We keep getting asked by small machine shops and training workshops for a plain dial indicator they can afford to have on every bench. They use it for run-out, play and height differences. It should read 0.01 mm over a full 10 mm, show the whole millimetres too, and need no battery. Plan on 50,000 a year. I want it to leave the factory for under 8 dollars. We turn, mill, grind, hob gears (finest hob is module 0.3), press sheet, form wire and heat-treat in house. Outside we have the usual suppliers for castings, mouldings, extrusions, forgings, sintered parts, laser cutting, finishes, fasteners, bearings and electronics.

It has to fit the stands people own. Most grip an 8 mm h6 stem and need 18 mm of it free. Others hold the gauge from behind, in a 6 mm wide fork with a 6 mm cross bolt. Contact points are the standard M2.5 x 0.45 ones with studs up to 5.5 mm, and users swap them by hand. Keep it within 65 mm across the face and under 150 g, so that it doesn't drag a light stand down.

The divisions should be at least 1.2 mm apart where the pointer crosses them. Error should stay within 0.02 mm anywhere in the range, whichever way the tip is moving. The tip must never press harder than 1.5 N, and it has to come back by itself in any position. People want to set zero anywhere on the dial with their fingers and lock it there without tools; a 10 N knock at the rim mustn't shift it then. Somebody will push or pull the plunger up against its end with 50 N, and that mustn't damage it. It'll live among dust and oily hands, but not under coolant.

## Design

**From 0.01 mm to a division I can see**

A hundred divisions at 1.2 mm need a 120 mm circle, so the pointer must cross them at 38.2 mm diameter or more. If the long hand turns once per millimetre, one division is 0.01 mm and a second, small hand can count the turns.

A single pinion on the plunger can't do this. One turn per millimetre means a pitch circumference of 1 mm, or a pinion 0.32 mm across. So I need a rack on the spindle, a first pinion, a wheel and a fast centre pinion. The centre pinion then drives a second wheel for the counter.

The tidy train has wheels of 100 teeth and a centre pinion of 10. At module 0.3, our finest hob, the wheel's centre lies 16.5 mm out and its tip radius is 15.3 mm. It reaches 31.8 mm from the middle. Even at the 65 mm limit that leaves 0.7 mm for the case wall and everything round it.

I go for a 7-tooth centre pinion, wheels of 66 and 70 teeth, and a 10-tooth rack pinion. A rack pitch of 66/7/10 = 0.94286 mm makes the long hand turn exactly once per millimetre, and 7:70 gives the counter exactly a tenth of that. The wheels lie in one plane and reach 21.4 mm at most, inside a case bore of 44.6 mm. The tick circle can then be 50 mm, and the bezel 57 mm.

The hob really cuts 0.94248 mm, which is 0.04% short, or 0.004 mm over 10 mm. I count on the spindle's growth in hardening to take some of that up, and can live with it if it doesn't.

**Lost motion**

The rack spaces are cut 0.05 mm wider than nominal so that the pinion can't bind, and the pinion teeth are 0.015 mm thin. Left alone, that is about 0.065 mm of lost motion, three times the allowed error. Closer teeth would need closer centres than stamped plates give cheaply. A hairspring on the counter arbor keeps every mesh on one flank instead.

It is phosphor bronze, 0.1 x 0.6 mm and about 200 mm long. Its rate is 110,000 x 0.6 x 0.1³ / 12 / 200 = 0.0275 N mm per radian. Wound three quarters of a turn, it gives 0.13 N mm at rest and 0.31 at full stroke.

The mesh with the rack is set at assembly. The round main plate sits in a recess and its screws have 0.1 mm of clearance all round at 20 mm radius. Turning the plate moves the pinion about 0.1 x 10.4 / 20 = 0.05 mm either way.

**The spindle and its two ends**

The spindle is 420 stainless, hardened and ground, 4.5 mm in diameter with a 4 mm top. Each guide bears on a 3 mm land at its outer end, with 0.008 mm of play; elsewhere the bore is 4.7 mm. The lands stand 72 mm apart, so the spindle tilts little, and a stand can grip the stem above its land without pinching the spindle.

The spindle's shoulder meets a step in the upper guide after 10.5 mm. The contact ring runs from 4.0 to 4.49 mm, or 3.3 mm², so 50 N gives 15 MPa. The weakest section on the way up from the tip is the cross hole for the guide pin, where about 7 mm² remain: 7 MPa. A pull comes through the top knob's 1.87 mm neck instead, at 18 MPa. The load tries to push the upper guide out of the case. Its press fit grips over about 4.4 mm, and at a modest 20 MPa and friction of 0.1 it holds 0.1 x 20 x π x 6.5 x 4.4 = 180 N. Downward, the top knob lands on a rubber ring.

A guide pin running in a slotted brass strip keeps the rack facing its pinion. The return spring hooks on the same pin and slants backward, which holds the pin against one side of the slot. The spring has 20 coils of 0.2 mm wire, 3 mm outside, and pulls 0.31 to 0.70 N. The hairspring adds 2π x torque / 10 mm, or 0.08 to 0.20 N.

**Zero that turns, counter that stays**

Turning a one-piece dial would carry the counter scale away from the small hand, which sits 11.16 mm off centre. So the dial is split. The inner part is pegged to the plate; the outer ring is keyed to the bezel and turns with it. A wave washer between them and a lobed wire ring under the bezel give a light drag.

For locking, a screw pulls down a small shoe. Its heel stands in a notch in the case and its toe presses on the bezel's skirt. Fingers give about 120 N mm, which makes some 230 N in an M2.5 screw, and about 150 N of it reaches the toe. At friction of 0.12 on the outside alone, 150 x 0.12 x 27.5 = 500 N mm, or 17 N at the rim.

**What 8 dollars and 150 g choose**

The case carries both guide bores, the movement's recess, the bezel's seat and many bosses. Milling all that from solid wouldn't fit the price. A die costing 20,000 dollars would add 40 cents to each gauge in the first year, so I die cast case and back in aluminium A380 and machine only the fits, the front rim, the wire ring's groove and the holes. A plastic moulding would be cheaper, but it creeps, and the pressed guides must stay tight and in line. Zinc casts well too, but case wall and back disc hold about 13 cm³. Zinc would add some 50 g to a 130 g gauge and break the limit.

The price also decides the movement: blanked brass plate and bridges on turned pillars, with only the jewel and spigot holes reamed. The wheels are blanked and hobbed. Pinions and arbor are turned 420 stainless, hardened, with ground pivots. I do spend money on six bought ring jewels, since the torque at the long hand is only 0.013 N mm at rest and pivot friction would show.

The bezel is turned from aluminium tube, the crystal is moulded polycarbonate and the dials are painted aluminium with engraved, filled ticks. The stem is 303 stainless, ground to 8 h6. The pan head screws, the 2 mm ball and the cushion ring are bought.

**Putting it together**

1. Press stem and upper guide into the case. Slide in the spindle; add cushion ring, knob and contact point.
2. Screw in the guide pin, hook on the return spring and fit the slotted guide.
3. Build the movement on its plate, centre bridge before rear bridge.
4. Seat it from the front, turned out of mesh. Wind the hairspring, turn the plate into mesh and screw it down from behind.
5. Add inner dial, wave washer and bezel ring, then the bezel with its dial.
6. Push on the hands with the counter arbor backed through the open rear. Press in the crystal, then fit shoe, clamp screw and back.

**Check against the brief**

- 10 mm by 0.01 mm, with whole millimetres and no battery: met, with 10.5 mm of stroke.
- Division spacing: met, 1.52 mm at the hand's tip and 1.38 mm at the inner ends of the short ticks.
- Size and mass: met, 57 mm across the bezel, 60.2 mm measured over the clamp screw, and about 130 g.
- 8 mm stem: met, 20.5 mm of full diameter clear of the bezel's overhang, 18.5 mm of it above the land, against 18 mm.
- Fork and bolt: met, a lug 5 mm thick at its 6.5 mm hole and 5.5 mm just above its root fillet.
- Contact points: met, M2.5 x 0.45 threaded 6.5 mm deep for studs up to 5.5 mm, and the point's collar is knurled for fingers.
- Error within 0.02 mm: to be tested. The rack pitch may take 0.004 mm of it.
- Tip force: met by calculation, 0.90 N from the springs and 0.13 N of spindle weight, 1.03 N in all against 1.5 N. Friction is to be tested.
- Return in any position: to be tested. Pointing up, only 0.39 - 0.13 = 0.26 N is left at the start.
- Zero anywhere, locked without tools: met. The 10 N knock is to be tested, against 17 N calculated.
- 50 N against the end: met as a steady load: 18 MPa at most, where even soft C360 brass yields near 120. A blow is another matter: the long hand is held by friction and may slip if the spindle is rammed home, and the zero must then be set again. That stays open: the shock on hub and teeth when 50 N drives the spindle home must be worked out before release.
- Dust: to be tested. There are close fits and a closed back, but no seals.
- Oily hands: not shown. Oil can craze polycarbonate under stress, and the crystal sits 0.1 mm tight. It must be tried with shop oils, and its groove eased if it cracks.
- 8 dollars: not costed. Every piece and the assembly time must be priced before we commit to tools. Die casting, stamping and the simple turned pieces serve it; the jewels don't.

Two more points are unsettled. The hairspring's coils may touch lightly over the stroke; their gaps when fully wound must be worked out, and the pitch widened if they close. A stand that grips the last 3 mm of the stem can pinch the spindle; the stem must be turned thinner there, which isn't in the model yet.

design.py (build123d, millimetres) builds the pieces and their assembly, and ends with product, the parts list, where each made piece names the folder of its shop programs. Its other words: bodies: what moves as one, the first standing still; joins: how the copies of a body hold; joints: a tree, each at 0 in the pose drawn; after: joints that move first; holds_by: the pair that keeps a setting, or hand, or load; stops: copies that meet at the end of a range; couples: gears, screws, belts and cables; springs: their two ends; order: each copy with the way it comes from, and how far; show: about six seconds of the product at work; stands: false if it is held, hung or bolted down; mounted: what a wall, door or bench holds; comes_out: pulls right out; in_place: wound, tied or threaded where it sits; yearly: how many are made in a year; spec: the ratings, loads, sizes and flows of such a product. Part 1 of 2:

FILE: design.py
"""Plunger dial indicator, 0-10 mm by 0.01 mm."""
from math import acos, cos, degrees, pi, radians, sin, sqrt, tan

from build123d import *


def polar(r, angle):
    return r * cos(radians(angle)), r * sin(radians(angle))


# Places are in the gauge's frame: x right and y up from the middle of the dial, z forward from the spindle's axis.
MIDDLE, STROKE = (0, 0), 10.5
TIGHT, FINE_TIGHT = 0.025, 0.016  # interference of press fits, and of those under 2 mm
PLAY, FINE_PLAY = 0.03, 0.008  # clearance of spigots, and of the spindle and pivots, whose play would show in the reading
LOW, HIGH = (Align.CENTER, Align.CENTER, Align.MIN), (Align.CENTER, Align.CENTER, Align.MAX)

# Spindle, guides and end pieces
SPINDLE_D, SPINDLE_FOOT, SPINDLE_TOP, SPINDLE_CHAMFER = 4.5, -65, 29.5, 0.1
TOP_D, UNDERCUT_D, UNDERCUT_W = 4, 3.8, 1  # the thinner top; its shoulder is the inward stop, in the upper guide
LAND, GUIDE_RELIEF = 3, 4.7  # each guide bears at its outer end only, clear of the rack and of a stand's clamp
BUSH_NECK_D, BUSH_NECK_W = 6.3, 1.5  # keeps the press fit from closing the upper land
TIP_THREAD, TIP_PITCH, TIP_STUD, TIP_DEPTH, RELIEF = 2.5, 0.45, 5, 6.5, 1.2  # M2.5 x 0.45, the standard seat for contact points
STEM_D, STEM_END, STEM_LEAD = 8, -50, 1  # 8 h6, for the clamp of a gauge stand
GUIDE_SEAT, GUIDE_FLAT, GUIDE_INNER, BUSH_D, BUSH_CHAMFER = 6.5, 26, 19.5, 7.5, 0.2
POINT_D, POINT_COLLAR, POINT_L, POINT_TEETH, BALL_D = 5.2, 2.2, 7.3, 30, 2
POINT_CONE, POINT_NOSE, POINT_ARC = [(2.25, POINT_COLLAR), (1.7, 5.5)], (1.2, 6.6), 2
BALL_Z, BALL_LIP, BALL_LIP_T, DRILL_POINT = POINT_L - BALL_D / 2, 0.5, 0.15, 118  # the lip is closed over the ball
BALL_SEAT_Z = BALL_Z - BALL_D / 2 / sin(radians(DRILL_POINT / 2))
KNOB_D, KNOB_H, KNOB_TEETH, KNOB_CHAMFER, KNURL_DEPTH, CUSHION_CORD = 7, 3.6, 36, 0.3, 0.2, 1.5
STOP_Y = SPINDLE_TOP - CUSHION_CORD - LAND - STROKE

# Guide pin, slotted guide and return spring
PIN_D, PIN_Y, PIN_L, PIN_GROOVE, PIN_GROOVE_W = 2.2, -4, 9.4, 1.8, 0.8
PIN_THREAD, PIN_PITCH, PIN_STUD, PIN_HEX, PIN_HEX_H = 2, 0.4, 3.5, 3.5, 1.2  # M2, set with threadlocker
SLOT_T, SLOT_X, SLOT_FOOT_Z, SLOT_EDGE_Z, SLOT_W, SLOT_SPARE = 0.8, 10.4, -3.6, 2.7, PIN_D + 0.2, 0.4
SLOT_GUIDE_L, SLOT_SCREW_X, SLOT_SCREW_Y, SLOT_RIM = 17.5, 17.8, 4, 2.4
SLOT_MID, SLOT_L = PIN_Y + STROKE / 2, STROKE + PIN_D + 2 * SLOT_SPARE
SLOT_SCREWS = [(SLOT_SCREW_X, SLOT_MID + side * SLOT_SCREW_Y) for side in (-1, 1)]
SPRING_X, SPRING_D, SPRING_WIRE, SPRING_COILS = 8, 3, 0.2, 20  # 0.31 to 0.7 N over the stroke
EYE_AT, EYE_Z, EYE_D, EYE_T, LEDGE_D = (SPRING_X, -20.1), -2, 1.2, 1.2, 3.2  # the ledge that it is hooked into
PIN_HOOK, PIN_BLANK = SPRING_X - SPINDLE_D / 2, PIN_THREAD - 0.65 * PIN_PITCH

# Case and back
CASE_D, CASE_BORE, CASE_REAR, SEAM, CASE_FRONT = 53, 44.6, -6.5, 4.4, 8.4
DRAFT, CORE_DRAFT, CASE_FILLET, CAST_STOCK = 1.5, 3, 1.2, 0.4
SEAT_D, SEAT_PLAY = 52, 0.08  # the bezel's seat
RING_GROOVE_D, RING_GROOVE = 50, (6.4, 7.4)  # for the bezel ring
REGISTER_H, REGISTER_PLAY, PLATE_CLEAR = 0.8, 0.05, 2.2  # the recess that centres the movement, and the holes for its screws
CASE_RIM = CASE_FRONT + REGISTER_H
GUIDE_BOSS_W, BOSS_W = 10, 4.4
BACK_SCREWS = [polar(23.8, a) for a in (30, 150, 210, 330)]
PLATE_SCREWS = [polar(20, a) for a in (50, 180, 310)]  # the plate turns in its recess to bring the pinion into mesh
SCREW_D, SCREW_L, SCREW_CORE, SCREW_CLEAR, TAPPED = 2, 5, 1.6, 2.4, 5.2
BACK_T, LUG_T, LUG_W, LUG_HOLE, LUG_Z = 2.2, 5, 16, 6.5, -19  # standard lug for a 6 mm bolt

# Gear train: the rack's pitch makes 10 teeth and 66 : 7 give exactly one turn of the hand for each mm, and 7 : 70 counts the turns
MODULE, PRESSURE, BACKLASH = 0.3, 25, 0.015
RACK_GEAR, DRIVE_GEAR = (10, 0.2, 3.7), (66, -0.4, 20.15)  # teeth, shift and outside diameter
CENTRE_GEAR, COUNTER_GEAR = (7, 0.4, 2.85), (70, -1.6, 20.5)
RACK_PITCH, RACK_LINE, RACK_GAPS = DRIVE_GEAR[0] / CENTRE_GEAR[0] / RACK_GEAR[0], SPINDLE_D / 2 - MODULE, range(-13, 3)
RACK_BACKLASH = 0.05  # the pinion can't bind within the plate's play; the hairspring takes it up
DRIVE_CENTRES, COUNTER_CENTRES, COUNTER_ANGLE = MODULE * (DRIVE_GEAR[0] + CENTRE_GEAR[0]) / 2, 11.16, 251
DRIVE_ANGLE = degrees(acos(-(RACK_LINE + MODULE * (RACK_GEAR[0] / 2 + RACK_GEAR[1])) / DRIVE_CENTRES))
PINION_AT, COUNTER_AT = polar(DRIVE_CENTRES, DRIVE_ANGLE), polar(COUNTER_CENTRES, COUNTER_ANGLE)
WHEEL_Z, WHEEL_T, WHEEL_BORE, WINDOW_D, WINDOWS = 5.4, 1, 1.6, 4.4, [polar(5.5, 72 * i) for i in range(5)]
ARBOR_D, NECK_D, RACK_FACE, CENTRE_FACE = 2.3, 1.5, (-1.8, 1.8), (5, 7)
WAIST_D, WAIST_END = 1.3, 3  # the counter arbor clears the spindle while the plate is turned out of mesh
PIVOT_D, JEWEL_D, JEWEL_T, END_SHAKE = 1, 2, 1, 0.05  # the shake is set by how deep the jewels are pressed
JEWEL_HOLE = JEWEL_D - 0.02  # a jewelling reamer's size
HAND_SEAT, HAND_TAPER, HAND_DRAW = 0.8, 1 / 50, 0.05  # a self-holding taper: a hub is pushed 0.05 past touching, 0.001 tight, with about 25 N

# Hairspring
HAIR_T, HAIR_W, HAIR_Z, HAIR_R, HAIR_PITCH, HAIR_TURNS = 0.1, 0.6, 7.4, 2.4, 0.6, 7
HAIR_BEND, HAIR_IN, HAIR_OUT, HAIR_PRELOAD = 0.3, 1.2, 7.3, 270  # its ends, and the degrees that it is wound up
COLLET_D, COLLET_H, STUD_D, STUD_H, STUD_R, SLIT_W, SLIT_DEPTH = 3.6, 1.6, 3.6, 1.6, 12.4, 0.4, 0.9  # the stud stands clear of the wheel
STAKE_L, DENT_D, DENT_DEPTH, DENT_Y = 0.8, 0.7, 0.7, 0.6  # two punches close each slit round the strip
HAIR_RADII = [HAIR_R + i * HAIR_PITCH / 2 for i in range(2 * HAIR_TURNS)]
HAIR_START = (HAIR_R - HAIR_BEND - HAIR_IN, 0)
STUD_AT = (COUNTER_AT[0] + STUD_R, COUNTER_AT[1] - 2 * HAIR_BEND)

# Frame of the movement
PLATE_D, PLATE_T, BRIDGE_T, BRIDGE_RIM, REAR_BRIDGE_Z, CENTRE_BRIDGE_Z = 50, 2, 1, 2.5, -3.2, 4.7
LONG_PILLARS, SHORT_PILLARS = [(-13.4, y) for y in (3.2, -3.2)], [(x, 0) for x in (-9.8, 5)]
CENTRE_BRIDGE = [SHORT_PILLARS[0], (0, -2), SHORT_PILLARS[1], (0, 2)]  # held on both sides of its jewel
PILLAR_D, SPIGOT_D, SPIGOT_SHORT, PILLAR_TAPPED = 3.5, 2.5, 0.1, 3.6
BRIDGE_SCREW_D, BRIDGE_SCREW_PITCH, BRIDGE_SCREW_L = 1.6, 0.35, 3
PEGS, PEG_D, PEG_H = [polar(19, a) for a in (0, 150)], 2, 0.35  # they key the inner dial
PLATE_SCREW_L = CASE_FRONT + PLATE_T - SEAM
PLATE_FRONT, JEWELS, SPIGOTS = CASE_FRONT + PLATE_T, [MIDDLE, COUNTER_AT, PINION_AT], [*LONG_PILLARS, *SHORT_PILLARS, STUD_AT]

# Dials and hands
FACE_D, DIAL_OPENING, DIVISIONS, TICK_W, TICK_ANGLE = 50, 33, 100, 0.22, 90
TICK_ENDS = {1: 22, 5: 21.4, 10: 21}  # inner ends of every tick, every fifth and every tenth
TICK_DEPTH = TICK_W / 2 / tan(radians(TICK_ANGLE / 2))
COUNTER_R, COUNTER_TICK, COUNTER_DIVISIONS = 5.25, 0.9, 10
DIAL_T, DIAL_D, DIAL_HOLE, DIAL_PLAY, TAB_D, TAB_R = 0.4, 50.8, 2.4, 0.2, 1.5, 25.2
COUNTER_HOLE = 2.8  # clears the small hub's rivet when the hub seats low on its taper
WAVE_BORE, WAVE_T, WAVE_GAP, WAVE_SQUEEZE, WAVES = 45, 0.35, 0.7, 0.45, 3  # 1.9 N
OUTER_DIAL_Z = PLATE_FRONT + DIAL_T + WAVE_GAP
LONG_HAND = [(24.2, 0.12), (0, 0.55), (-3, 0.42), (-7, 0.52), (-9.2, 0.85), (-10.2, 0.12)]  # one flank, tip to tail
SMALL_HAND = [(4.9, 0.15), (0, 0.4), (-3.1, 0.4), (-3.4, 0.15)]
LONG_HUB_D, SMALL_HUB_D, HUB_H, HUB_CHAMFER = 3.8, 2.7, 0.6, 0.2
LONG_HAND_Z, SMALL_HAND_Z, LONG_BOSS_D, SMALL_BOSS_D = 12.6, 11.3, 3.4, 2.5
HAND_T, HAND_HOLE, RIVET_D, RIVET_H = 0.2, 1.6, 2.3, 0.3
ZERO_ANGLE, REST_ANGLE = -2.5, 61  # anticlockwise from the top: where the dial's zero is set, and where the long hand rests

# Bezel, crystal and clamp
BEZEL_D, BEZEL_TEETH, BEZEL_KNURL, BEZEL_RIM_D, BEZEL_LIP_D = 57, 174, 0.3, 54.2, 51.8
SKIRT_D, BEZEL_REAR, BEZEL_BAND, BEZEL_FRONT = 55, SEAM + 0.2, (9, 13.5), 15.3
BEZEL_GROOVE_D, BEZEL_GROOVE_W, BEZEL_LEAD_D, BEZEL_LEAD = 52.9, 1, 53.8, 1.3  # greased; the groove's rear flank is a 45 degree ramp
RING_WIRE, RING_LOBES, RING_PRELOAD, RING_END = 0.8, 4, 0.2, 18  # its lobes spring into the groove: 0.05 N m turns the bezel, 30 N pulls it off
RING_Z = RING_GROOVE[1] - RING_WIRE / 2
CRYSTAL_D, CRYSTAL_SEAT_D, CRYSTAL_Z, CRYSTAL_T, CRYSTAL_RISE = 52.3, 50.8, 13.3, 1.2, 1.5
CRYSTAL_TIGHT, CRYSTAL_LEAD_D = 0.1, 52.6  # pressed on its rim, it bows past the lip and sits snug in its groove
CLAMP_ANGLE, CLAMP_D, CLAMP_H, CLAMP_TEETH = 47, 8.8, 3.1, 40
CLAMP_Z, CLAMP_STUD, CLAMP_TAPPED = 2, 5.8, 4.8  # close to the toe, which takes two thirds of its force
COLLAR_D, COLLAR_H = 4.4, 0.3  # the head bears on this collar only
SHOE_T, SHOE_R, SHOE_W, SHOE_TOE, SHOE_HEEL, SHOE_HOLE = 0.8, 1.2, 8, 4.6, -7.4, 2.7
HEEL_DEPTH, HEEL_PLAY = 1.5, 0.3  # a notch in the case keeps the shoe from turning with the screw
HEEL_SEAT = CASE_D / 2 - HEEL_DEPTH
SHOE_DROP = SKIRT_D / 2 - HEEL_SEAT + SHOE_T * tan(radians(DRAFT))


def turned(profile):
    """A round piece from its (radius, z) outline."""
    with BuildPart() as piece:
        with BuildSketch(Plane.XZ):
            Polygon(*profile, align=None)
        revolve(axis=Axis.Z)
    return piece.part


def tube(d, bore, length):
    return turned([(bore / 2, 0), (d / 2, 0), (d / 2, length), (bore / 2, length)])


def gear(teeth, shift, blank):
    """Involute outline with a tooth on +x."""
    pressure, pitch = radians(PRESSURE), MODULE * teeth / 2
    base, tip, root = pitch * cos(pressure), blank / 2, pitch - MODULE * (1.25 - shift)
    half = (MODULE * (pi / 2 + 2 * shift * tan(pressure)) - BACKLASH) / (2 * pitch) + tan(pressure) - pressure
    start = max(base, root)
    flank = [(r, degrees(half - tan(acos(base / r)) + acos(base / r))) for r in (start, (start + tip) / 2, tip)]
    foot = flank[0][1]
    with BuildLine() as tooth:
        for side in (-1, 1):
            ThreePointArc(*[polar(r, side * a) for r, a in flank])
            if root < start:
                Line(polar(root, side * foot), polar(start, side * foot))
        Line(polar(tip, -flank[2][1]), polar(tip, flank[2][1]))
        Line(polar(root, foot), polar(root, 360 / teeth - foot))
    return Face(Wire([place * edge for place in PolarLocations(0, teeth) for edge in tooth.edges()]))


def serrations(d, teeth, depth):
    """The corners of a straight knurl's section."""
    step = 360 / teeth
    return [polar(d / 2 - drop, (i + share) * step) for i in range(teeth) for drop, share in ((depth, 0), (0, 0.35), (0, 0.65))]


def knurled(body, d, teeth, depth=KNURL_DEPTH):
    with BuildPart() as piece:
        add(body)
        with BuildSketch():
            Polygon(*serrations(d, teeth, depth), align=None)
        extrude(amount=BEZEL_D, both=True, mode=Mode.INTERSECT)
    return piece.part


def stud(length):
    """Outline of an M2.5 stud below z = 0, from its tip to the shoulder, with a relief."""
    r, core = TIP_THREAD / 2, TIP_THREAD / 2 - 0.7 * TIP_PITCH
    return [(0, -length), (core, -length), (r, r - core - length), (r, -RELIEF), (core, -RELIEF), (core, 0)]


def boss(at, width):
    """Outline of a boss that runs out into the case wall."""
    with BuildSketch() as outline:
        SlotCenterPoint(Vector(at) + Vector(at).normalized() * 4, at, width)
    return outline.sketch


def radial(r):
    """The place on the clamp screw's axis at radius r: z points outward and x to the front."""
    return Plane((*polar(r, CLAMP_ANGLE), CLAMP_Z), x_dir=(0, 0, 1), z_dir=(*polar(1, CLAMP_ANGLE), 0)).location


def guide_seat(side, cast):
    """The flat and the bore for the upper guide (side 1) or the stem (side -1), as one tool."""
    with BuildPart() as seat:
        with Locations((0, side * (GUIDE_FLAT + STEM_D), SEAM)):
            Box(2 * STEM_D, 2 * STEM_D, SEAM - CASE_REAR, align=HIGH)
        with BuildSketch(Plane((0, side * GUIDE_FLAT, 0), z_dir=(0, side, 0))):
            Circle((GUIDE_SEAT - cast * CAST_STOCK) / 2)
        extrude(amount=GUIDE_INNER - GUIDE_FLAT - 0.5, taper=cast * CORE_DRAFT)
    return seat.part


def over_ledge():
    """The room in front of the spring's ledge, which the front half of the die fills."""
    with BuildPart() as room:
        with BuildSketch(Plane((*EYE_AT, EYE_Z + EYE_T / 2))):
            Circle(LEDGE_D / 2)
        extrude(amount=CASE_FRONT - EYE_Z, taper=-DRAFT)
    return room.part


def make_case(cast=False):
    """With cast, as it leaves the die: stock on seat, rim and recess, cored guide bores, no small holes."""
    rear, grow = SEAM - CASE_REAR, tan(radians(CORE_DRAFT))
    with BuildPart() as case:
        with BuildSketch(Plane.XY.offset(SEAM)):
            Circle(CASE_D / 2)
        extrude(amount=-rear, taper=DRAFT)
        with BuildSketch(Plane.XY.offset(SEAM)):
            Circle(CASE_D / 2 if cast else (SEAT_D - SEAT_PLAY) / 2)
        extrude(amount=CASE_RIM + cast * CAST_STOCK - SEAM, taper=cast * DRAFT)
        with BuildSketch(Plane.XY.offset(CASE_FRONT + cast * CAST_STOCK)):
            Circle((PLATE_D + REGISTER_PLAY) / 2 - cast * CAST_STOCK)
        extrude(amount=REGISTER_H, taper=-cast * CORE_DRAFT, mode=Mode.SUBTRACT)
        levels = [(CASE_REAR, BACK_SCREWS), (SLOT_FOOT_Z, SLOT_SCREWS), (SEAM, [])]
        for i, (z, _) in enumerate(levels[:-1]):
            lean = (z - CASE_REAR) * grow
            with BuildSketch(Plane.XY.offset(z)):
                Circle(CASE_BORE / 2 + rear * grow - lean)
                with Locations((0, GUIDE_FLAT), (0, -GUIDE_FLAT)):
                    RectangleRounded(GUIDE_BOSS_W + 2 * lean, 2 * (GUIDE_FLAT - GUIDE_INNER - rear * grow + lean), 1 + lean, mode=Mode.SUBTRACT)
                for top, places in levels[:i + 1]:
                    for at in places:
                        add(boss(at, BOSS_W + 2 * (z - top) * grow), mode=Mode.SUBTRACT)
                offset(amount=lean - CASE_FILLET)
                offset(amount=CASE_FILLET - lean)
            extrude(amount=levels[i + 1][0] - z, taper=CORE_DRAFT, mode=Mode.SUBTRACT)
        with BuildSketch(Plane.XY.offset(CASE_FRONT + 1)):
            Circle(CASE_BORE / 2 + (CASE_FRONT + 1 - SEAM) * grow)
            for at in PLATE_SCREWS:
                add(boss(at, BOSS_W), mode=Mode.SUBTRACT)
            offset(amount=-CASE_FILLET)
            offset(amount=CASE_FILLET)
        extrude(amount=SEAM - CASE_FRONT - 1, taper=CORE_DRAFT, mode=Mode.SUBTRACT)
        with Locations((*EYE_AT, EYE_Z)):
            Cylinder(LEDGE_D / 2, EYE_T)
        add([over_ledge(), guide_seat(1, cast), guide_seat(-1, cast)], mode=Mode.SUBTRACT)
        with BuildSketch(radial(HEEL_SEAT) * Pos(SHOE_HEEL + 2 * SHOE_T, 0) * Rot(0, -90, 0)):
            Rectangle(2 * HEEL_DEPTH, SHOE_W + HEEL_PLAY, align=(Align.MIN, Align.CENTER))
        extrude(amount=SHOE_W, taper=-DRAFT, mode=Mode.SUBTRACT)
        if not cast:
            with Locations((0, 0, RING_GROOVE[0])):
                add(tube(CASE_D, RING_GROOVE_D, RING_GROOVE[1] - RING_GROOVE[0]), mode=Mode.SUBTRACT)
            with Locations(*[(x, y, CASE_REAR) for x, y in BACK_SCREWS], *[(x, y, SLOT_FOOT_Z) for x, y in SLOT_SCREWS]):
                Cylinder(SCREW_D / 2, TAPPED, align=LOW, mode=Mode.SUBTRACT)
                Cylinder(SCREW_CORE / 2, TAPPED + 0.8, align=LOW, mode=Mode.SUBTRACT)
            with Locations(*[(x, y, SEAM) for x, y in PLATE_SCREWS]):
                Cylinder(PLATE_CLEAR / 2, CASE_FRONT - SEAM, align=LOW, mode=Mode.SUBTRACT)
            with Locations((*EYE_AT, EYE_Z)):
                Cylinder(EYE_D / 2, EYE_T, mode=Mode.SUBTRACT)
            with Locations(radial(CASE_D / 2)):
                Cylinder(TIP_THREAD / 2, CLAMP_TAPPED, align=HIGH, mode=Mode.SUBTRACT)
    return case.part


def make_back(cast=False):
    eye, lean = CASE_REAR - LUG_Z, tan(radians(DRAFT))
    with BuildPart() as back:
        with BuildSketch(Plane.YZ):
            with Locations((0, eye)):
                Circle(LUG_W / 2)
            with Locations((0, BACK_T)):
                Rectangle(LUG_W + 4, 1, align=HIGH[1:])
            make_hull()
        extrude(amount=LUG_T, both=True)
        with BuildSketch(Plane.XZ):
            Polygon(*[(side * (LUG_T / 2 + (eye - z) * lean), z) for side, z in ((1, 0), (1, 2 * eye), (-1, 2 * eye), (-1, 0))], align=None)
        extrude(amount=LUG_W, both=True, mode=Mode.INTERSECT)
        with BuildSketch():
            Circle(CASE_D / 2 - (SEAM - CASE_REAR) * lean)
        extrude(amount=BACK_T, taper=CORE_DRAFT)
        fillet([e for e in back.edges() if abs(e.center().Z - BACK_T) < 0.01 and abs(e.center().X) < LUG_T], 1)
        if not cast:
            with Locations(*BACK_SCREWS):
                Hole(SCREW_CLEAR / 2)
            with Locations(Pos(0, 0, eye) * Rot(0, 90, 0)):
                Hole(LUG_HOLE / 2)
    return back.part


def sleeve(d, length, lead, bore):
    """Outline of a spindle guide from its inner end: a pressed shank below z = 0, and a body above."""
    shank, end = (GUIDE_SEAT + TIGHT) / 2, GUIDE_INNER - GUIDE_FLAT
    return [(GUIDE_RELIEF / 2, end), (shank - 0.2, end), (shank, end + 0.6), (shank, 0), (d / 2, 0),
            (d / 2, length - lead), (d / 2 - BUSH_CHAMFER, length), (bore / 2, length), (bore / 2, length - LAND), (GUIDE_RELIEF / 2, length - LAND)]


STEM = sleeve(STEM_D, -STEM_END - GUIDE_FLAT, STEM_LEAD, SPINDLE_D)
BUSH = sleeve(BUSH_D, SPINDLE_TOP - CUSHION_CORD - GUIDE_FLAT, BUSH_CHAMFER, TOP_D)


def make_stem():
    return turned(STEM)


def make_upper_guide():
    with BuildPart() as guide:
        add(turned(BUSH))
        with Locations((0, 0, -BUSH_NECK_W)):
            add(tube(BUSH_D, BUSH_NECK_D, BUSH_NECK_W), mode=Mode.SUBTRACT)
    return guide.part

def make_spindle():
    """Along z, which is the gauge's y; the rack faces -x."""
    gap, slope = (RACK_PITCH / 2 + RACK_BACKLASH) / 2, tan(radians(PRESSURE))
    with BuildPart() as spindle:
        with Locations((0, 0, SPINDLE_FOOT)):
            Cylinder((SPINDLE_D - FINE_PLAY) / 2, STOP_Y - SPINDLE_FOOT, align=LOW)
            Cylinder((TOP_D - FINE_PLAY) / 2, SPINDLE_TOP - SPINDLE_FOOT, align=LOW)
        rims = spindle.edges().filter_by(GeomType.CIRCLE).sort_by(Axis.Z)
        chamfer([rims[0], rims[-1]], SPINDLE_CHAMFER)
        with Locations((0, 0, STOP_Y)):
            add(tube(SPINDLE_D, UNDERCUT_D, UNDERCUT_W), mode=Mode.SUBTRACT)
        with BuildSketch(Plane.XZ):
            with Locations(*[(-RACK_LINE, PINION_AT[1] + i * RACK_PITCH) for i in RACK_GAPS]):
                root, top = 1.25 * MODULE, -MODULE
                Polygon(*[(x, side * (gap - x * slope)) for x, side in ((top, -1), (root, -1), (root, 1), (top, 1))], align=None)
        extrude(amount=SPINDLE_D, both=True, mode=Mode.SUBTRACT)
        with Locations(Pos(0, 0, SPINDLE_TOP), Pos(0, 0, SPINDLE_FOOT) * Rot(180, 0, 0)):
            Hole(TIP_THREAD / 2, TIP_DEPTH)
            Hole((TIP_THREAD - TIP_PITCH) / 2, TIP_DEPTH + 1.5)
        with Locations(Pos(0, 0, PIN_Y) * Rot(0, 90, 0)):
            Hole(PIN_THREAD / 2)
    return spindle.part


POINT = [*stud(TIP_STUD), (POINT_D / 2, 0), (POINT_D / 2, POINT_COLLAR), *POINT_CONE]


def make_contact_point(staked=True):
    r = BALL_D / 2
    mouth = (sqrt(r**2 - BALL_LIP**2) if staked else r, BALL_Z + BALL_LIP)
    with BuildPart() as body:
        with BuildSketch(Plane.XZ):
            with BuildLine():
                Polyline((r, BALL_Z), (r, BALL_SEAT_Z + r / tan(radians(DRILL_POINT / 2))), (0, BALL_SEAT_Z), *POINT)
                RadiusArc(POINT_NOSE, POINT[-1], POINT_ARC)
                Polyline(POINT_NOSE, (mouth[0] + BALL_LIP_T, mouth[1]), mouth)
                if staked:
                    RadiusArc(mouth, (r, BALL_Z), r)
                else:
                    Line(mouth, (r, BALL_Z))
            make_face()
        revolve(axis=Axis.Z)
    return knurled(body.part, POINT_D, POINT_TEETH)


def head(d, h):
    return [(d / 2 - KNOB_CHAMFER, 0), (d / 2, KNOB_CHAMFER), (d / 2, h - KNOB_CHAMFER), (d / 2 - KNOB_CHAMFER, h), (0, h)]


KNOB = stud(TIP_STUD) + head(KNOB_D, KNOB_H)
CLAMP = [*stud(CLAMP_STUD), (COLLAR_D / 2, 0), (COLLAR_D / 2, COLLAR_H), *[(r, z + COLLAR_H) for r, z in head(CLAMP_D, CLAMP_H)]]


def make_top_knob():
    return knurled(turned(KNOB), KNOB_D, KNOB_TEETH)


def make_clamp_screw():
    return knurled(turned(CLAMP), CLAMP_D, CLAMP_TEETH)


def angle_strip(t, r, foot, leg, width):
    """Strip on z = 0 from x = 0 to foot, with a leg bent down at x = 0; the inside radius is r."""
    with BuildPart() as strip:
        with BuildSketch(Plane.XZ) as section:
            Polygon((0, -leg), (t, -leg), (t, 0), (foot, 0), (foot, t), (0, t), align=None)
            fillet(section.vertices().sort_by_distance((t, 0))[0], r)
            fillet(section.vertices().sort_by_distance((0, t))[0], r + t)
        extrude(amount=width / 2, both=True)
    return strip.part


def make_clamp_shoe():
    with BuildPart() as shoe:
        with Locations((SHOE_HEEL, 0)):
            add(angle_strip(SHOE_T, SHOE_R, SHOE_TOE - SHOE_HEEL, SHOE_DROP, SHOE_W))
        fillet(shoe.edges().filter_by(Axis.Z).group_by(Axis.X)[-1], 1)
        Hole(SHOE_HOLE / 2)
    return shoe.part


def make_slotted_guide():
    foot = SLOT_SCREW_X + SLOT_RIM - SLOT_X
    with BuildPart() as guide:
        add(angle_strip(SLOT_T, SLOT_T, foot, SLOT_EDGE_Z - SLOT_FOOT_Z, SLOT_GUIDE_L))
        with BuildSketch() as plan:
            side = [(0, SLOT_GUIDE_L / 2), (4 * SLOT_T, SLOT_GUIDE_L / 2), (foot, SLOT_SCREW_Y + SCREW_D)]
            Polygon(*[(x, -y) for x, y in side], *side[::-1], align=None)
            fillet(plan.vertices().group_by(Axis.X)[-1], SLOT_RIM)
            with Locations(*[(x - SLOT_X, y - SLOT_MID) for x, y in SLOT_SCREWS]):
                Circle(SCREW_D / 2 + 0.1, mode=Mode.SUBTRACT)
        extrude(amount=SLOT_GUIDE_L, both=True, mode=Mode.INTERSECT)
        with BuildSketch(Plane.YZ):
            with Locations((0, SLOT_FOOT_Z)):
                SlotOverall(SLOT_L, SLOT_W)
        extrude(amount=SLOT_T, mode=Mode.SUBTRACT)
    return guide.part


def make_guide_pin():
    with BuildPart() as pin:
        Cylinder(PIN_D / 2, PIN_L, align=LOW)
        Cylinder(PIN_BLANK / 2, PIN_PITCH, align=HIGH)
        with Locations((0, 0, -PIN_PITCH)):
            Cylinder(PIN_THREAD / 2, PIN_STUD - PIN_PITCH, align=HIGH)
        with BuildSketch():
            RegularPolygon(PIN_HEX / 2, 6, major_radius=False)
        extrude(amount=PIN_HEX_H)
        with Locations((0, 0, PIN_HOOK - PIN_GROOVE_W / 2)):
            add(tube(PIN_D, PIN_GROOVE, PIN_GROOVE_W), mode=Mode.SUBTRACT)
    return pin.part


# The spring slants from behind, clear of the centre bridge, and so keeps the guide pin on one side of its slot
SPRING_FOOT = Vector(SPRING_X, EYE_AT[1] + (EYE_D - SPRING_WIRE) / 2, EYE_Z)
SPRING_RUN = Vector(SPRING_X, PIN_Y + (PIN_GROOVE + SPRING_WIRE) / 2, 0) - SPRING_FOOT
SPRING_L = round(SPRING_RUN.length, 2)


def make_return_spring():
    # The envelope of the coils and both hooks
    return tube(SPRING_D, SPRING_D - 2 * SPRING_WIRE, SPRING_L)


def make_main_plate():
    with BuildPart() as plate:
        with BuildSketch():
            Circle(PLATE_D / 2)
            for places, d in ((JEWELS, JEWEL_HOLE), (SPIGOTS, SPIGOT_D), (PLATE_SCREWS, SCREW_D)):
                with Locations(*places):
                    Circle(d / 2, mode=Mode.SUBTRACT)
        extrude(amount=PLATE_T)
        with Locations(*PEGS):
            Cylinder(PEG_D / 2, PLATE_T + PEG_H, align=LOW)
            Cylinder(PEG_D / 2, PEG_H, align=LOW, mode=Mode.SUBTRACT)
    return plate.part


def bridge(corners, jewels, pillars):
    with BuildPart() as piece:
        with BuildSketch():
            Polygon(*corners, align=None)
            offset(amount=BRIDGE_RIM)
            for places, d in ((jewels, JEWEL_HOLE), (pillars, SPIGOT_D)):
                with Locations(*places):
                    Circle(d / 2, mode=Mode.SUBTRACT)
        extrude(amount=BRIDGE_T)
    return piece.part


def make_rear_bridge():
    return bridge(JEWELS[1:] + LONG_PILLARS, JEWELS[1:], LONG_PILLARS)


def make_centre_bridge():
    return bridge(CENTRE_BRIDGE, JEWELS[:1], SHORT_PILLARS)


def pillar_profile(length):
    """From the end that is pressed into the plate, whose face is z = 0, to the end that locates the bridge."""
    tight, slip, end, top = (SPIGOT_D + TIGHT) / 2, (SPIGOT_D - PLAY) / 2, SPIGOT_SHORT - PLATE_T, length + BRIDGE_T - SPIGOT_SHORT
    return [(0, end), (tight - 0.1, end), (tight, end + 0.2), (tight, 0), (PILLAR_D / 2, 0), (PILLAR_D / 2, length), (slip, length), (slip, top), (0, top)]


LONG_PILLAR, SHORT_PILLAR = pillar_profile(CASE_FRONT - REAR_BRIDGE_Z), pillar_profile(CASE_FRONT - CENTRE_BRIDGE_Z)


def pillar(profile):
    with BuildPart() as piece:
        add(turned(profile))
        with Locations((0, 0, profile[-1][1])):
            Hole(BRIDGE_SCREW_D / 2, PILLAR_TAPPED)
            Hole((BRIDGE_SCREW_D - BRIDGE_SCREW_PITCH) / 2, PILLAR_TAPPED + 1)
    return piece.part


def make_long_pillar():
    return pillar(LONG_PILLAR)


def make_short_pillar():
    return pillar(SHORT_PILLAR)


# The shafts as steps of (diameter, from, to)
JOURNAL, SEAT = PIVOT_D - FINE_PLAY, WHEEL_BORE + FINE_TIGHT
FRONT_SHOULDER, REAR_SHOULDER, CENTRE_SHOULDER = CASE_FRONT - END_SHAKE, REAR_BRIDGE_Z + END_SHAKE, CENTRE_BRIDGE_Z + END_SHAKE
SEAT_END = WHEEL_Z + WHEEL_T + COLLET_H
REAR_END = [(JOURNAL, REAR_BRIDGE_Z - JEWEL_T, REAR_SHOULDER), (NECK_D, REAR_SHOULDER, RACK_FACE[0]), (ARBOR_D, RACK_FACE[0], WHEEL_Z),
            (SEAT, WHEEL_Z, SEAT_END), (NECK_D, SEAT_END, FRONT_SHOULDER)]
FRONT_PIVOT = (JOURNAL, FRONT_SHOULDER, CASE_FRONT + JEWEL_T + 0.2)
RACK_PINION = [*REAR_END, FRONT_PIVOT]
COUNTER_ARBOR = [REAR_END[0], (WAIST_D, REAR_SHOULDER, WAIST_END), (ARBOR_D, WAIST_END, WHEEL_Z), *REAR_END[3:], FRONT_PIVOT]
CENTRE_PINION = [(JOURNAL, CENTRE_BRIDGE_Z - JEWEL_T, CENTRE_SHOULDER), (NECK_D, CENTRE_SHOULDER, FRONT_SHOULDER), FRONT_PIVOT]


def hand_seat(hand_z):
    """The taper in front of the pivot as (radius, z), from its foot to its tip."""
    tip = hand_z + HAND_T + HUB_H
    return [((HAND_SEAT + (tip + HAND_DRAW - z) * HAND_TAPER) / 2, z) for z in (FRONT_PIVOT[2], tip)]


LONG_SEAT, SMALL_SEAT = hand_seat(LONG_HAND_Z), hand_seat(SMALL_HAND_Z)


def shaft(steps, teeth=None, face=None, seat=None):
    with BuildPart() as piece:
        for d, z0, z1 in steps:
            with Locations((0, 0, z0)):
                Cylinder(d / 2, z1 - z0, align=LOW)
        if teeth:
            with BuildSketch(Plane.XY.offset(face[0])):
                add(teeth)
            extrude(amount=face[1] - face[0])
        if seat:
            add(turned([(0, seat[0][1]), *seat, (0, seat[1][1])]))
    return piece.part


def make_rack_pinion():
    return shaft(RACK_PINION, gear(*RACK_GEAR), RACK_FACE)


def make_centre_pinion():
    return shaft(CENTRE_PINION, gear(*CENTRE_GEAR), CENTRE_FACE, LONG_SEAT)


def make_counter_arbor():
    return shaft(COUNTER_ARBOR, seat=SMALL_SEAT)


def wheel(teeth):
    with BuildPart() as piece:
        with BuildSketch():
            add(gear(*teeth))
            Circle(WHEEL_BORE / 2, mode=Mode.SUBTRACT)
            with Locations(*WINDOWS):
                Circle(WINDOW_D / 2, mode=Mode.SUBTRACT)
        extrude(amount=WHEEL_T)
    return piece.part


def make_drive_wheel():
    return wheel(DRIVE_GEAR)


def make_counter_wheel():
    return wheel(COUNTER_GEAR)


def slit(body, top, x, staked):
    """The slit for the hairspring. Staked, its walls grip the strip at x and close over its edge."""
    with BuildPart() as piece:
        add(body)
        with Locations((0, 0, top)):
            Box(2 * COLLET_D, SLIT_W, SLIT_DEPTH, align=HIGH, mode=Mode.SUBTRACT)
        if staked:
            with Locations((x, 0, top - SLIT_DEPTH)):
                Box(STAKE_L, SLIT_W, SLIT_DEPTH, align=LOW)
                Box(STAKE_L, HAIR_T, HAIR_W, align=LOW, mode=Mode.SUBTRACT)
            with Locations((x, DENT_Y, top), (x, -DENT_Y, top)):
                Cone(DENT_D / 8, DENT_D / 2, DENT_DEPTH, align=HIGH, mode=Mode.SUBTRACT)
    return piece.part


def make_collet(staked=True):
    return slit(tube(COLLET_D, WHEEL_BORE, COLLET_H), COLLET_H, HAIR_START[0] + STAKE_L / 2, staked)


STUD = [*LONG_PILLAR[:4], (STUD_D / 2, 0), (STUD_D / 2, STUD_H), (0, STUD_H)]


def make_hairspring_stud(staked=True):
    return slit(turned(STUD), STUD_H, 0, staked)


def make_hairspring():
    """Clockwise outward, so that the rising spindle winds it up; each end is staked into a slit."""
    with BuildPart() as spring:
        with BuildLine() as path:
            last = PolarLine(HAIR_START, HAIR_IN, 0)
            for r, angle in [(HAIR_BEND, -90), *[(r, -180) for r in HAIR_RADII], (HAIR_BEND, 90)]:
                last = JernArc(last @ 1, last % 1, r, angle)
            PolarLine(last @ 1, HAIR_OUT, 0)
        with BuildSketch(Plane.YZ.offset(HAIR_START[0])):
            with Locations((HAIR_START[1], 0)):
                Rectangle(HAIR_T, HAIR_W)
        sweep(path=path.wire())
    return spring.part


def tick(r0, r1):
    """An engraved V-groove along +y, which is filled with black."""
    with BuildPart() as groove:
        with BuildSketch(Plane.XZ.offset(-r1)):
            Polygon((-TICK_W / 2, DIAL_T), (0, DIAL_T - TICK_DEPTH), (TICK_W / 2, DIAL_T), align=None)
        extrude(amount=r1 - r0)
    return groove.part


def make_inner_dial():
    with BuildPart() as dial:
        with BuildSketch():
            Circle(PLATE_D / 2)
            with Locations(MIDDLE, *PLATE_SCREWS):
                Circle(DIAL_HOLE / 2, mode=Mode.SUBTRACT)
            with Locations(COUNTER_AT):
                Circle(COUNTER_HOLE / 2, mode=Mode.SUBTRACT)
            with Locations(*PEGS):
                Circle((PEG_D + DIAL_PLAY) / 2, mode=Mode.SUBTRACT)
        extrude(amount=DIAL_T)
        ring = turned([(COUNTER_R - TICK_W / 2, DIAL_T), (COUNTER_R, DIAL_T - TICK_DEPTH), (COUNTER_R + TICK_W / 2, DIAL_T)])
        mark = tick(COUNTER_R - COUNTER_TICK, COUNTER_R - TICK_W / 4)
        with Locations(COUNTER_AT):
            add(ring, mode=Mode.SUBTRACT)
            with PolarLocations(0, COUNTER_DIVISIONS):
                add(mark, mode=Mode.SUBTRACT)
    return dial.part


def make_outer_dial():
    with BuildPart() as dial:
        with BuildSketch():
            Circle((DIAL_D - DIAL_PLAY) / 2)
            with Locations((0, TAB_R)):
                Circle((TAB_D - DIAL_PLAY) / 2)
            Circle(DIAL_OPENING / 2, mode=Mode.SUBTRACT)
        extrude(amount=DIAL_T)
        for every, end in TICK_ENDS.items():
            mark = tick(end, FACE_D / 2)
            with PolarLocations(0, DIVISIONS // every):
                add(mark, mode=Mode.SUBTRACT)
    return dial.part


def wavy_ring(bore, d, z0, z1):
    """A ring between two wavy faces; the troughs of the faces lie at z0 and z1."""
    rise, steps = WAVE_GAP + WAVE_SQUEEZE - WAVE_T, 8
    with BuildPart() as wave:
        for i in range(steps + 1):
            with BuildSketch(Plane.XZ.rotated((0, 0, 360 / WAVES * i / steps))):
                with Locations((bore / 2, z0 + rise * sin(pi * i / steps) ** 2)):
                    Rectangle((d - bore) / 2, z1 - z0, align=Align.MIN)
        loft()
    with BuildPart() as ring:
        with PolarLocations(0, WAVES):
            add(wave.part)
    return ring.part


def make_wave_washer():
    # At its free height; the two dials squeeze it by WAVE_SQUEEZE
    return wavy_ring(WAVE_BORE, PLATE_D, 0, WAVE_T)


def hand(flank, boss_d):
    with BuildPart() as piece:
        with BuildSketch():
            Polygon(*flank, *[(x, -y) for x, y in flank[::-1]], align=None)
            Circle(boss_d / 2)
            Circle(HAND_HOLE / 2, mode=Mode.SUBTRACT)
        extrude(amount=HAND_T)
    return piece.part


def make_long_hand():
    return hand(LONG_HAND, LONG_BOSS_D)


def make_small_hand():
    return hand(SMALL_HAND, SMALL_BOSS_D)


def hub_profile(d, riveted=True):
    """The hand lies on z = 0; the shank is riveted over behind it, on a pin that gives the bore its taper."""
    bore, shank, top = HAND_SEAT / 2, HAND_HOLE / 2, HAND_T + HUB_H
    mouth, tail = bore + (top + RIVET_H) * HAND_TAPER / 2, RIVET_H * (RIVET_D**2 - HAND_SEAT**2) / (HAND_HOLE**2 - HAND_SEAT**2)
    end = [(mouth, -RIVET_H), (RIVET_D / 2, -RIVET_H), (RIVET_D / 2, 0), (shank, 0)] if riveted else [(bore, -tail), (shank, -tail)]
    return end + [(shank, HAND_T), (d / 2, HAND_T), (d / 2, top - HUB_CHAMFER), (d / 2 - HUB_CHAMFER, top), (bore, top)]


def make_long_hub():
    return turned(hub_profile(LONG_HUB_D))


def make_small_hub():
    return turned(hub_profile(SMALL_HUB_D))


DIAL_FRONT, LIP_Z = OUTER_DIAL_Z + DIAL_T, CRYSTAL_Z + CRYSTAL_T + 0.1
BEZEL_OUTSIDE = [(BEZEL_RIM_D / 2, BEZEL_FRONT), (BEZEL_D / 2, BEZEL_BAND[1]), (BEZEL_D / 2, BEZEL_BAND[0]),
                 (SKIRT_D / 2, BEZEL_BAND[0] - 0.6), (SKIRT_D / 2, BEZEL_REAR)]
BEZEL_BORE = [(BEZEL_LEAD_D / 2, BEZEL_REAR), (SEAT_D / 2, BEZEL_REAR + BEZEL_LEAD), (SEAT_D / 2, OUTER_DIAL_Z - (SEAT_D - DIAL_D) / 2),
              (DIAL_D / 2, OUTER_DIAL_Z), (DIAL_D / 2, DIAL_FRONT), (FACE_D / 2, DIAL_FRONT)]  # the second cone centres wave washer and dial

BEZEL_MOUTH = [(CRYSTAL_LEAD_D / 2, BEZEL_FRONT), (BEZEL_LIP_D / 2, LIP_Z), (BEZEL_LIP_D / 2, CRYSTAL_Z),
               (CRYSTAL_SEAT_D / 2, CRYSTAL_Z), (FACE_D / 2, DIAL_FRONT + 0.3)]
RAMP, RAMP_Z = (BEZEL_GROOVE_D - SEAT_D) / 2, RING_Z - RING_WIRE / 2 * tan(radians(45 / 2))
BEZEL_GROOVES = [(BEZEL_GROOVE_D, RAMP_Z, RAMP_Z + BEZEL_GROOVE_W), (CRYSTAL_D - CRYSTAL_TIGHT, CRYSTAL_Z, LIP_Z)]


def make_bezel():
    with BuildPart() as bezel:
        add(turned(BEZEL_OUTSIDE + BEZEL_BORE + BEZEL_MOUTH[::-1]))
        for d, z0, z1 in BEZEL_GROOVES:
            with Locations((0, 0, z0)):
                Cylinder(d / 2, z1 - z0, align=LOW, mode=Mode.SUBTRACT)
        with Locations((0, 0, RAMP_Z)):
            Cone(SEAT_D / 2, BEZEL_GROOVE_D / 2, RAMP, align=HIGH, mode=Mode.SUBTRACT)
        with Locations((0, TAB_R, DIAL_FRONT)):
            Cylinder(TAB_D / 2, 1, align=HIGH, mode=Mode.SUBTRACT)
    return knurled(bezel.part, BEZEL_D, BEZEL_TEETH, BEZEL_KNURL)


# The bezel ring as arcs of (radius, angle): flats that lie in the case's groove, and lobes between them
RING_INNER, RING_OUTER, RING_ARC = (RING_GROOVE_D + RING_WIRE) / 2, (BEZEL_GROOVE_D - RING_WIRE) / 2 + RING_PRELOAD, 180 / RING_LOBES
RING_SHIFT = (RING_OUTER - RING_INNER) / (2 - 2 * cos(radians(RING_ARC / 2)))
RING_FLAT, RING_LOBE = (RING_INNER + RING_SHIFT, RING_ARC), (RING_OUTER - RING_SHIFT, RING_ARC)
RING_ARCS = [(RING_FLAT[0], RING_END), *[RING_LOBE, RING_FLAT] * (RING_LOBES - 1), RING_LOBE, (RING_FLAT[0], RING_END)]
RING_START = Vector(polar(RING_FLAT[0], RING_ARC / 2 - RING_END)) - (RING_SHIFT, 0)
RING_HEADING = Vector(polar(1, 90 + RING_ARC / 2 - RING_END))


def make_bezel_ring():
    # In its free shape; the bezel presses the lobes in by RING_PRELOAD
    with BuildPart() as ring:
        with BuildLine() as path:
            last = JernArc(RING_START, RING_HEADING, *RING_ARCS[0])
            for r, angle in RING_ARCS[1:]:
                last = JernArc(last @ 1, last % 1, r, angle)
        with BuildSketch(Plane(RING_START, z_dir=RING_HEADING)):
            Circle(RING_WIRE / 2)
        sweep(path=path.wire())
    return ring.part


def make_crystal():
    r, flat = CRYSTAL_D / 2, CRYSTAL_SEAT_D / 2
    with BuildPart() as crystal:
        with BuildSketch(Plane.XZ):
            with BuildLine():
                Polyline((flat, 0), (r, 0), (r, CRYSTAL_T), (flat, CRYSTAL_T))
                Line((0, CRYSTAL_RISE), (0, CRYSTAL_RISE + CRYSTAL_T))
                for z in (0, CRYSTAL_T):
                    TangentArc((0, z + CRYSTAL_RISE), (flat, z), tangent=(1, 0))
            make_face()
        revolve(axis=Axis.Z)
    return crystal.part


def make_screw(d, length, head_h):
    """Pan head screw with a cross recess, ISO 7045."""
    with BuildPart() as screw:
        Cylinder(d, head_h, align=LOW)
        fillet(screw.edges().group_by(Axis.Z)[-1], head_h / 2)
        Cylinder(d / 2, length, align=HIGH)
        with Locations(Pos(0, 0, head_h), Pos(0, 0, head_h) * Rot(0, 0, 90)):
            Box(d, d / 4, head_h / 2, align=HIGH, mode=Mode.SUBTRACT)
    return screw.part


def make_jewel():
    return tube(JEWEL_D, PIVOT_D, JEWEL_T)


def make_ball():
    return Sphere(BALL_D / 2)


def make_o_ring(bore, cord):
    return Torus((bore + cord) / 2, cord / 2)


HEIGHT = POINT_L - SPINDLE_FOOT
GAUGE = Pos(0, 0, HEIGHT) * Rot(90, 0, 0)
UP, DOWN, REARWARD = Rot(-90, 0, 0), Rot(90, 0, 0), Rot(180, 0, 0)


def place(xy, z=0.0, turn=0.0):
    return GAUGE * Pos(*xy, z) * Rot(0, 0, turn)


def point(at, z=0.0):
    return list((GAUGE * Pos(Vector(at) + (0, 0, z))).position)


def meshed(angle, teeth):
    """How far a wheel is turned that meshes with the centre pinion from that side."""
    return angle + 180 + (180 + angle * CENTRE_GEAR[0]) / teeth


if __name__ == "__main__":
    long_turn, small_turn = 90 + REST_ANGLE, 90 - (REST_ANGLE - ZERO_ANGLE) / COUNTER_DIVISIONS
    screw, bridge_screw = make_screw(SCREW_D, SCREW_L, 1.6), make_screw(BRIDGE_SCREW_D, BRIDGE_SCREW_L, 1.3)
    plate_screw, jewel, long_pillar, short_pillar = make_screw(SCREW_D, PLATE_SCREW_L, 1.6), make_jewel(), make_long_pillar(), make_short_pillar()
    assembly = Compound(children=[
        GAUGE * make_case(),  # Case-1
        place(MIDDLE, CASE_REAR) * REARWARD * make_back(),  # Back-1
        *[place(at, CASE_REAR - BACK_T) * REARWARD * screw for at in BACK_SCREWS],  # Back screw
        place((0, -GUIDE_FLAT)) * DOWN * make_stem(),  # Stem-1
        place((0, GUIDE_FLAT)) * UP * make_upper_guide(),  # Upper guide-1
        GAUGE * UP * make_spindle(),  # Spindle-1
        place((0, SPINDLE_FOOT)) * DOWN * make_contact_point(),  # Contact point-1
        place((0, BALL_D / 2 - HEIGHT)) * make_ball(),  # Ball-1
        place((0, SPINDLE_TOP)) * UP * make_top_knob(),  # Top knob-1
        place((0, SPINDLE_TOP - CUSHION_CORD / 2)) * UP * make_o_ring(TOP_D, CUSHION_CORD),  # Cushion ring-1
        place((SPINDLE_D / 2, PIN_Y)) * Rot(0, 90, 0) * make_guide_pin(),  # Guide pin-1
        GAUGE * Plane(SPRING_FOOT, x_dir=SPRING_RUN.cross(Vector(1, 0, 0)), z_dir=SPRING_RUN).location * make_return_spring(),  # Return spring-1
        place((SLOT_X, SLOT_MID), SLOT_FOOT_Z) * REARWARD * make_slotted_guide(),  # Slotted guide-1
        *[place(at, SLOT_FOOT_Z - SLOT_T) * REARWARD * screw for at in SLOT_SCREWS],  # Guide screw
        place(MIDDLE, CASE_FRONT) * make_main_plate(),  # Main plate-1
        *[place(at, SEAM) * REARWARD * plate_screw for at in PLATE_SCREWS],  # Plate screw
        *[place(at, CASE_FRONT) * REARWARD * long_pillar for at in LONG_PILLARS],  # Long pillar
        *[place(at, CASE_FRONT) * REARWARD * short_pillar for at in SHORT_PILLARS],  # Short pillar
        place(MIDDLE, REAR_BRIDGE_Z - BRIDGE_T) * make_rear_bridge(),  # Rear bridge-1
        place(MIDDLE, CENTRE_BRIDGE_Z - BRIDGE_T) * make_centre_bridge(),  # Centre bridge-1
        *[place(at, REAR_BRIDGE_Z - BRIDGE_T) * REARWARD * bridge_screw for at in LONG_PILLARS],  # Bridge screw
        *[place(at, CENTRE_BRIDGE_Z - BRIDGE_T) * REARWARD * bridge_screw for at in SHORT_PILLARS],  # Bridge screw
        *[place(at, CASE_FRONT) * jewel for at in JEWELS],  # Jewel
        *[place(at, REAR_BRIDGE_Z - JEWEL_T) * jewel for at in JEWELS[1:]],  # Jewel
        place(MIDDLE, CENTRE_BRIDGE_Z - JEWEL_T) * jewel,  # Jewel-6
        place(PINION_AT) * make_rack_pinion(),  # Rack pinion-1
        place(PINION_AT, WHEEL_Z, meshed(DRIVE_ANGLE, DRIVE_GEAR[0])) * make_drive_wheel(),  # Drive wheel-1
        GAUGE * make_centre_pinion(),  # Centre pinion-1
        place(COUNTER_AT) * make_counter_arbor(),  # Counter arbor-1
        place(COUNTER_AT, WHEEL_Z, meshed(COUNTER_ANGLE, COUNTER_GEAR[0])) * make_counter_wheel(),  # Counter wheel-1
        place(COUNTER_AT, WHEEL_Z + WHEEL_T) * make_collet(),  # Collet-1
        place(COUNTER_AT, HAIR_Z) * make_hairspring(),  # Hairspring-1
        place(STUD_AT, CASE_FRONT) * REARWARD * make_hairspring_stud(),  # Hairspring stud-1
        place(MIDDLE, PLATE_FRONT) * make_inner_dial(),  # Inner dial-1
        place(MIDDLE, PLATE_FRONT + DIAL_T - 2 * WAVE_SQUEEZE / 3) * make_wave_washer(),  # Wave washer-1
        place(MIDDLE, OUTER_DIAL_Z, ZERO_ANGLE) * make_outer_dial(),  # Outer dial-1
        place(MIDDLE, LONG_HAND_Z, long_turn) * make_long_hand(),  # Long hand-1
        place(MIDDLE, LONG_HAND_Z) * make_long_hub(),  # Long hub-1
        place(COUNTER_AT, SMALL_HAND_Z, small_turn) * make_small_hand(),  # Small hand-1
        place(COUNTER_AT, SMALL_HAND_Z) * make_small_hub(),  # Small hub-1
        place(MIDDLE, 0, ZERO_ANGLE) * make_bezel(),  # Bezel-1
        place(MIDDLE, RING_Z) * make_bezel_ring(),  # Bezel ring-1
        place(MIDDLE, CRYSTAL_Z) * make_crystal(),  # Crystal-1
        GAUGE * radial(SKIRT_D / 2) * make_clamp_shoe(),  # Clamp shoe-1
        GAUGE * radial(SKIRT_D / 2 + SHOE_T) * make_clamp_screw(),  # Clamp screw-1
    ])


def made(name, material, finish, **more):
    return {name: {"folder": name.lower().replace(" ", "_"), "material": material, "finish": finish, **more}}


def bought(name, what, finish, **more):
    return {name: {"bought": what, "finish": finish, **more}}


def thread(male, d, pitch, start, end):
    return {"male": male, "d": d, "pitch": pitch, "from": list(start), "to": list(end)}


def copies(name, count):
    return [f"{name}-{i + 1}" for i in range(count)]


def put(names, way, travel=30):
    return {"put": names if isinstance(names, list) else [names], "from": way, "travel": travel}


FRONT, BEHIND, ABOVE, BELOW = [0, -1, 0], [0, 1, 0], [0, 0, 1], [0, 0, -1]
CLAMP_AXIS = [cos(radians(CLAMP_ANGLE)), 0, sin(radians(CLAMP_ANGLE))]
TURN_PER_MM = 360 / (RACK_GEAR[0] * RACK_PITCH)
STUD_THREAD = [thread(True, TIP_THREAD, TIP_PITCH, (0, 0, -RELIEF), (0, 0, -TIP_STUD))]

product = {
    "name": "Dial indicator 0-10 mm",
    "yearly": 50000,
    "pieces": {
        **made("Case", "aluminium A380", "#d0d4d6 paint", threads=[
            thread(False, TIP_THREAD, TIP_PITCH, radial(CASE_D / 2).position, radial(CASE_BORE / 2).position)]),
        **made("Back", "aluminium A380", "#d0d4d6 paint"),
        **made("Stem", "stainless steel 303", "stainless steel"),
        **made("Upper guide", "brass C360", "brass"),
        **made("Spindle", "stainless steel 420", "stainless steel", threads=[
            thread(False, TIP_THREAD, TIP_PITCH, (0, 0, SPINDLE_FOOT), (0, 0, SPINDLE_FOOT + TIP_DEPTH)),
            thread(False, TIP_THREAD, TIP_PITCH, (0, 0, SPINDLE_TOP), (0, 0, SPINDLE_TOP - TIP_DEPTH)),
            thread(False, PIN_THREAD, PIN_PITCH, (SPINDLE_D / 2, 0, PIN_Y), (-SPINDLE_D / 2, 0, PIN_Y))]),
        **made("Contact point", "alloy steel 42CrMo4", "nickel", threads=STUD_THREAD, set=True),  # about 30 HRC, so that its lip can be staked
        **made("Top knob", "brass C360", "nickel", threads=STUD_THREAD),
        **made("Guide pin", "stainless steel 420", "stainless steel", threads=[thread(True, PIN_THREAD, PIN_PITCH, (0, 0, -PIN_PITCH), (0, 0, -PIN_STUD))]),
        **made("Return spring", "spring steel", "steel"),
        **made("Slotted guide", "brass C260", "brass"),
        **made("Main plate", "brass C260", "brass"),
        **made("Rear bridge", "brass C260", "brass"),
        **made("Centre bridge", "brass C260", "brass"),
        **made("Long pillar", "brass C360", "brass"),
        **made("Short pillar", "brass C360", "brass"),
        **made("Rack pinion", "stainless steel 420", "stainless steel"),
        **made("Centre pinion", "stainless steel 420", "stainless steel"),
        **made("Counter arbor", "stainless steel 420", "stainless steel"),
        **made("Drive wheel", "brass C260", "brass"),
        **made("Counter wheel", "brass C260", "brass"),
        **made("Collet", "brass C260", "brass", set=True),
        **made("Hairspring", "phosphor bronze", "bronze", flexible=True),
        **made("Hairspring stud", "brass C260", "brass", set=True),
        **made("Inner dial", "aluminium 5052-H32", "#cdd8ee paint"),
        **made("Outer dial", "aluminium 5052-H32", "#cdd8ee paint"),
        **made("Wave washer", "phosphor bronze", "bronze", flexible=True),
        **made("Long hand", "steel DC01", "blackened steel"),
        **made("Small hand", "steel DC01", "blackened steel"),
        **made("Long hub", "brass C260", "brass", set=True),
        **made("Small hub", "brass C260", "brass", set=True),
        **made("Bezel", "aluminium 6063-T6", "aluminium"),
        **made("Bezel ring", "stainless spring steel 301", "stainless steel", flexible=True),
        **made("Crystal", "PC", "clear", flexible=True),
        **made("Clamp shoe", "stainless steel 420", "stainless steel"),
        **made("Clamp screw", "brass C360", "nickel", threads=[
            thread(True, TIP_THREAD, TIP_PITCH, (0, 0, -RELIEF), (0, 0, -CLAMP_STUD))]),
        **bought("Back screw", "ISO7045 M2x5", "zinc steel"),
        **bought("Guide screw", "ISO7045 M2x5", "zinc steel"),
        **bought("Plate screw", "ISO7045 M2x6", "zinc steel"),
        **bought("Bridge screw", "ISO7045 M1.6x3", "zinc steel"),
        **bought("Ball", "BALL 2", "chrome"),
        **bought("Cushion ring", "ORING 3.5x1.5", "black rubber"),  # stretched onto the spindle
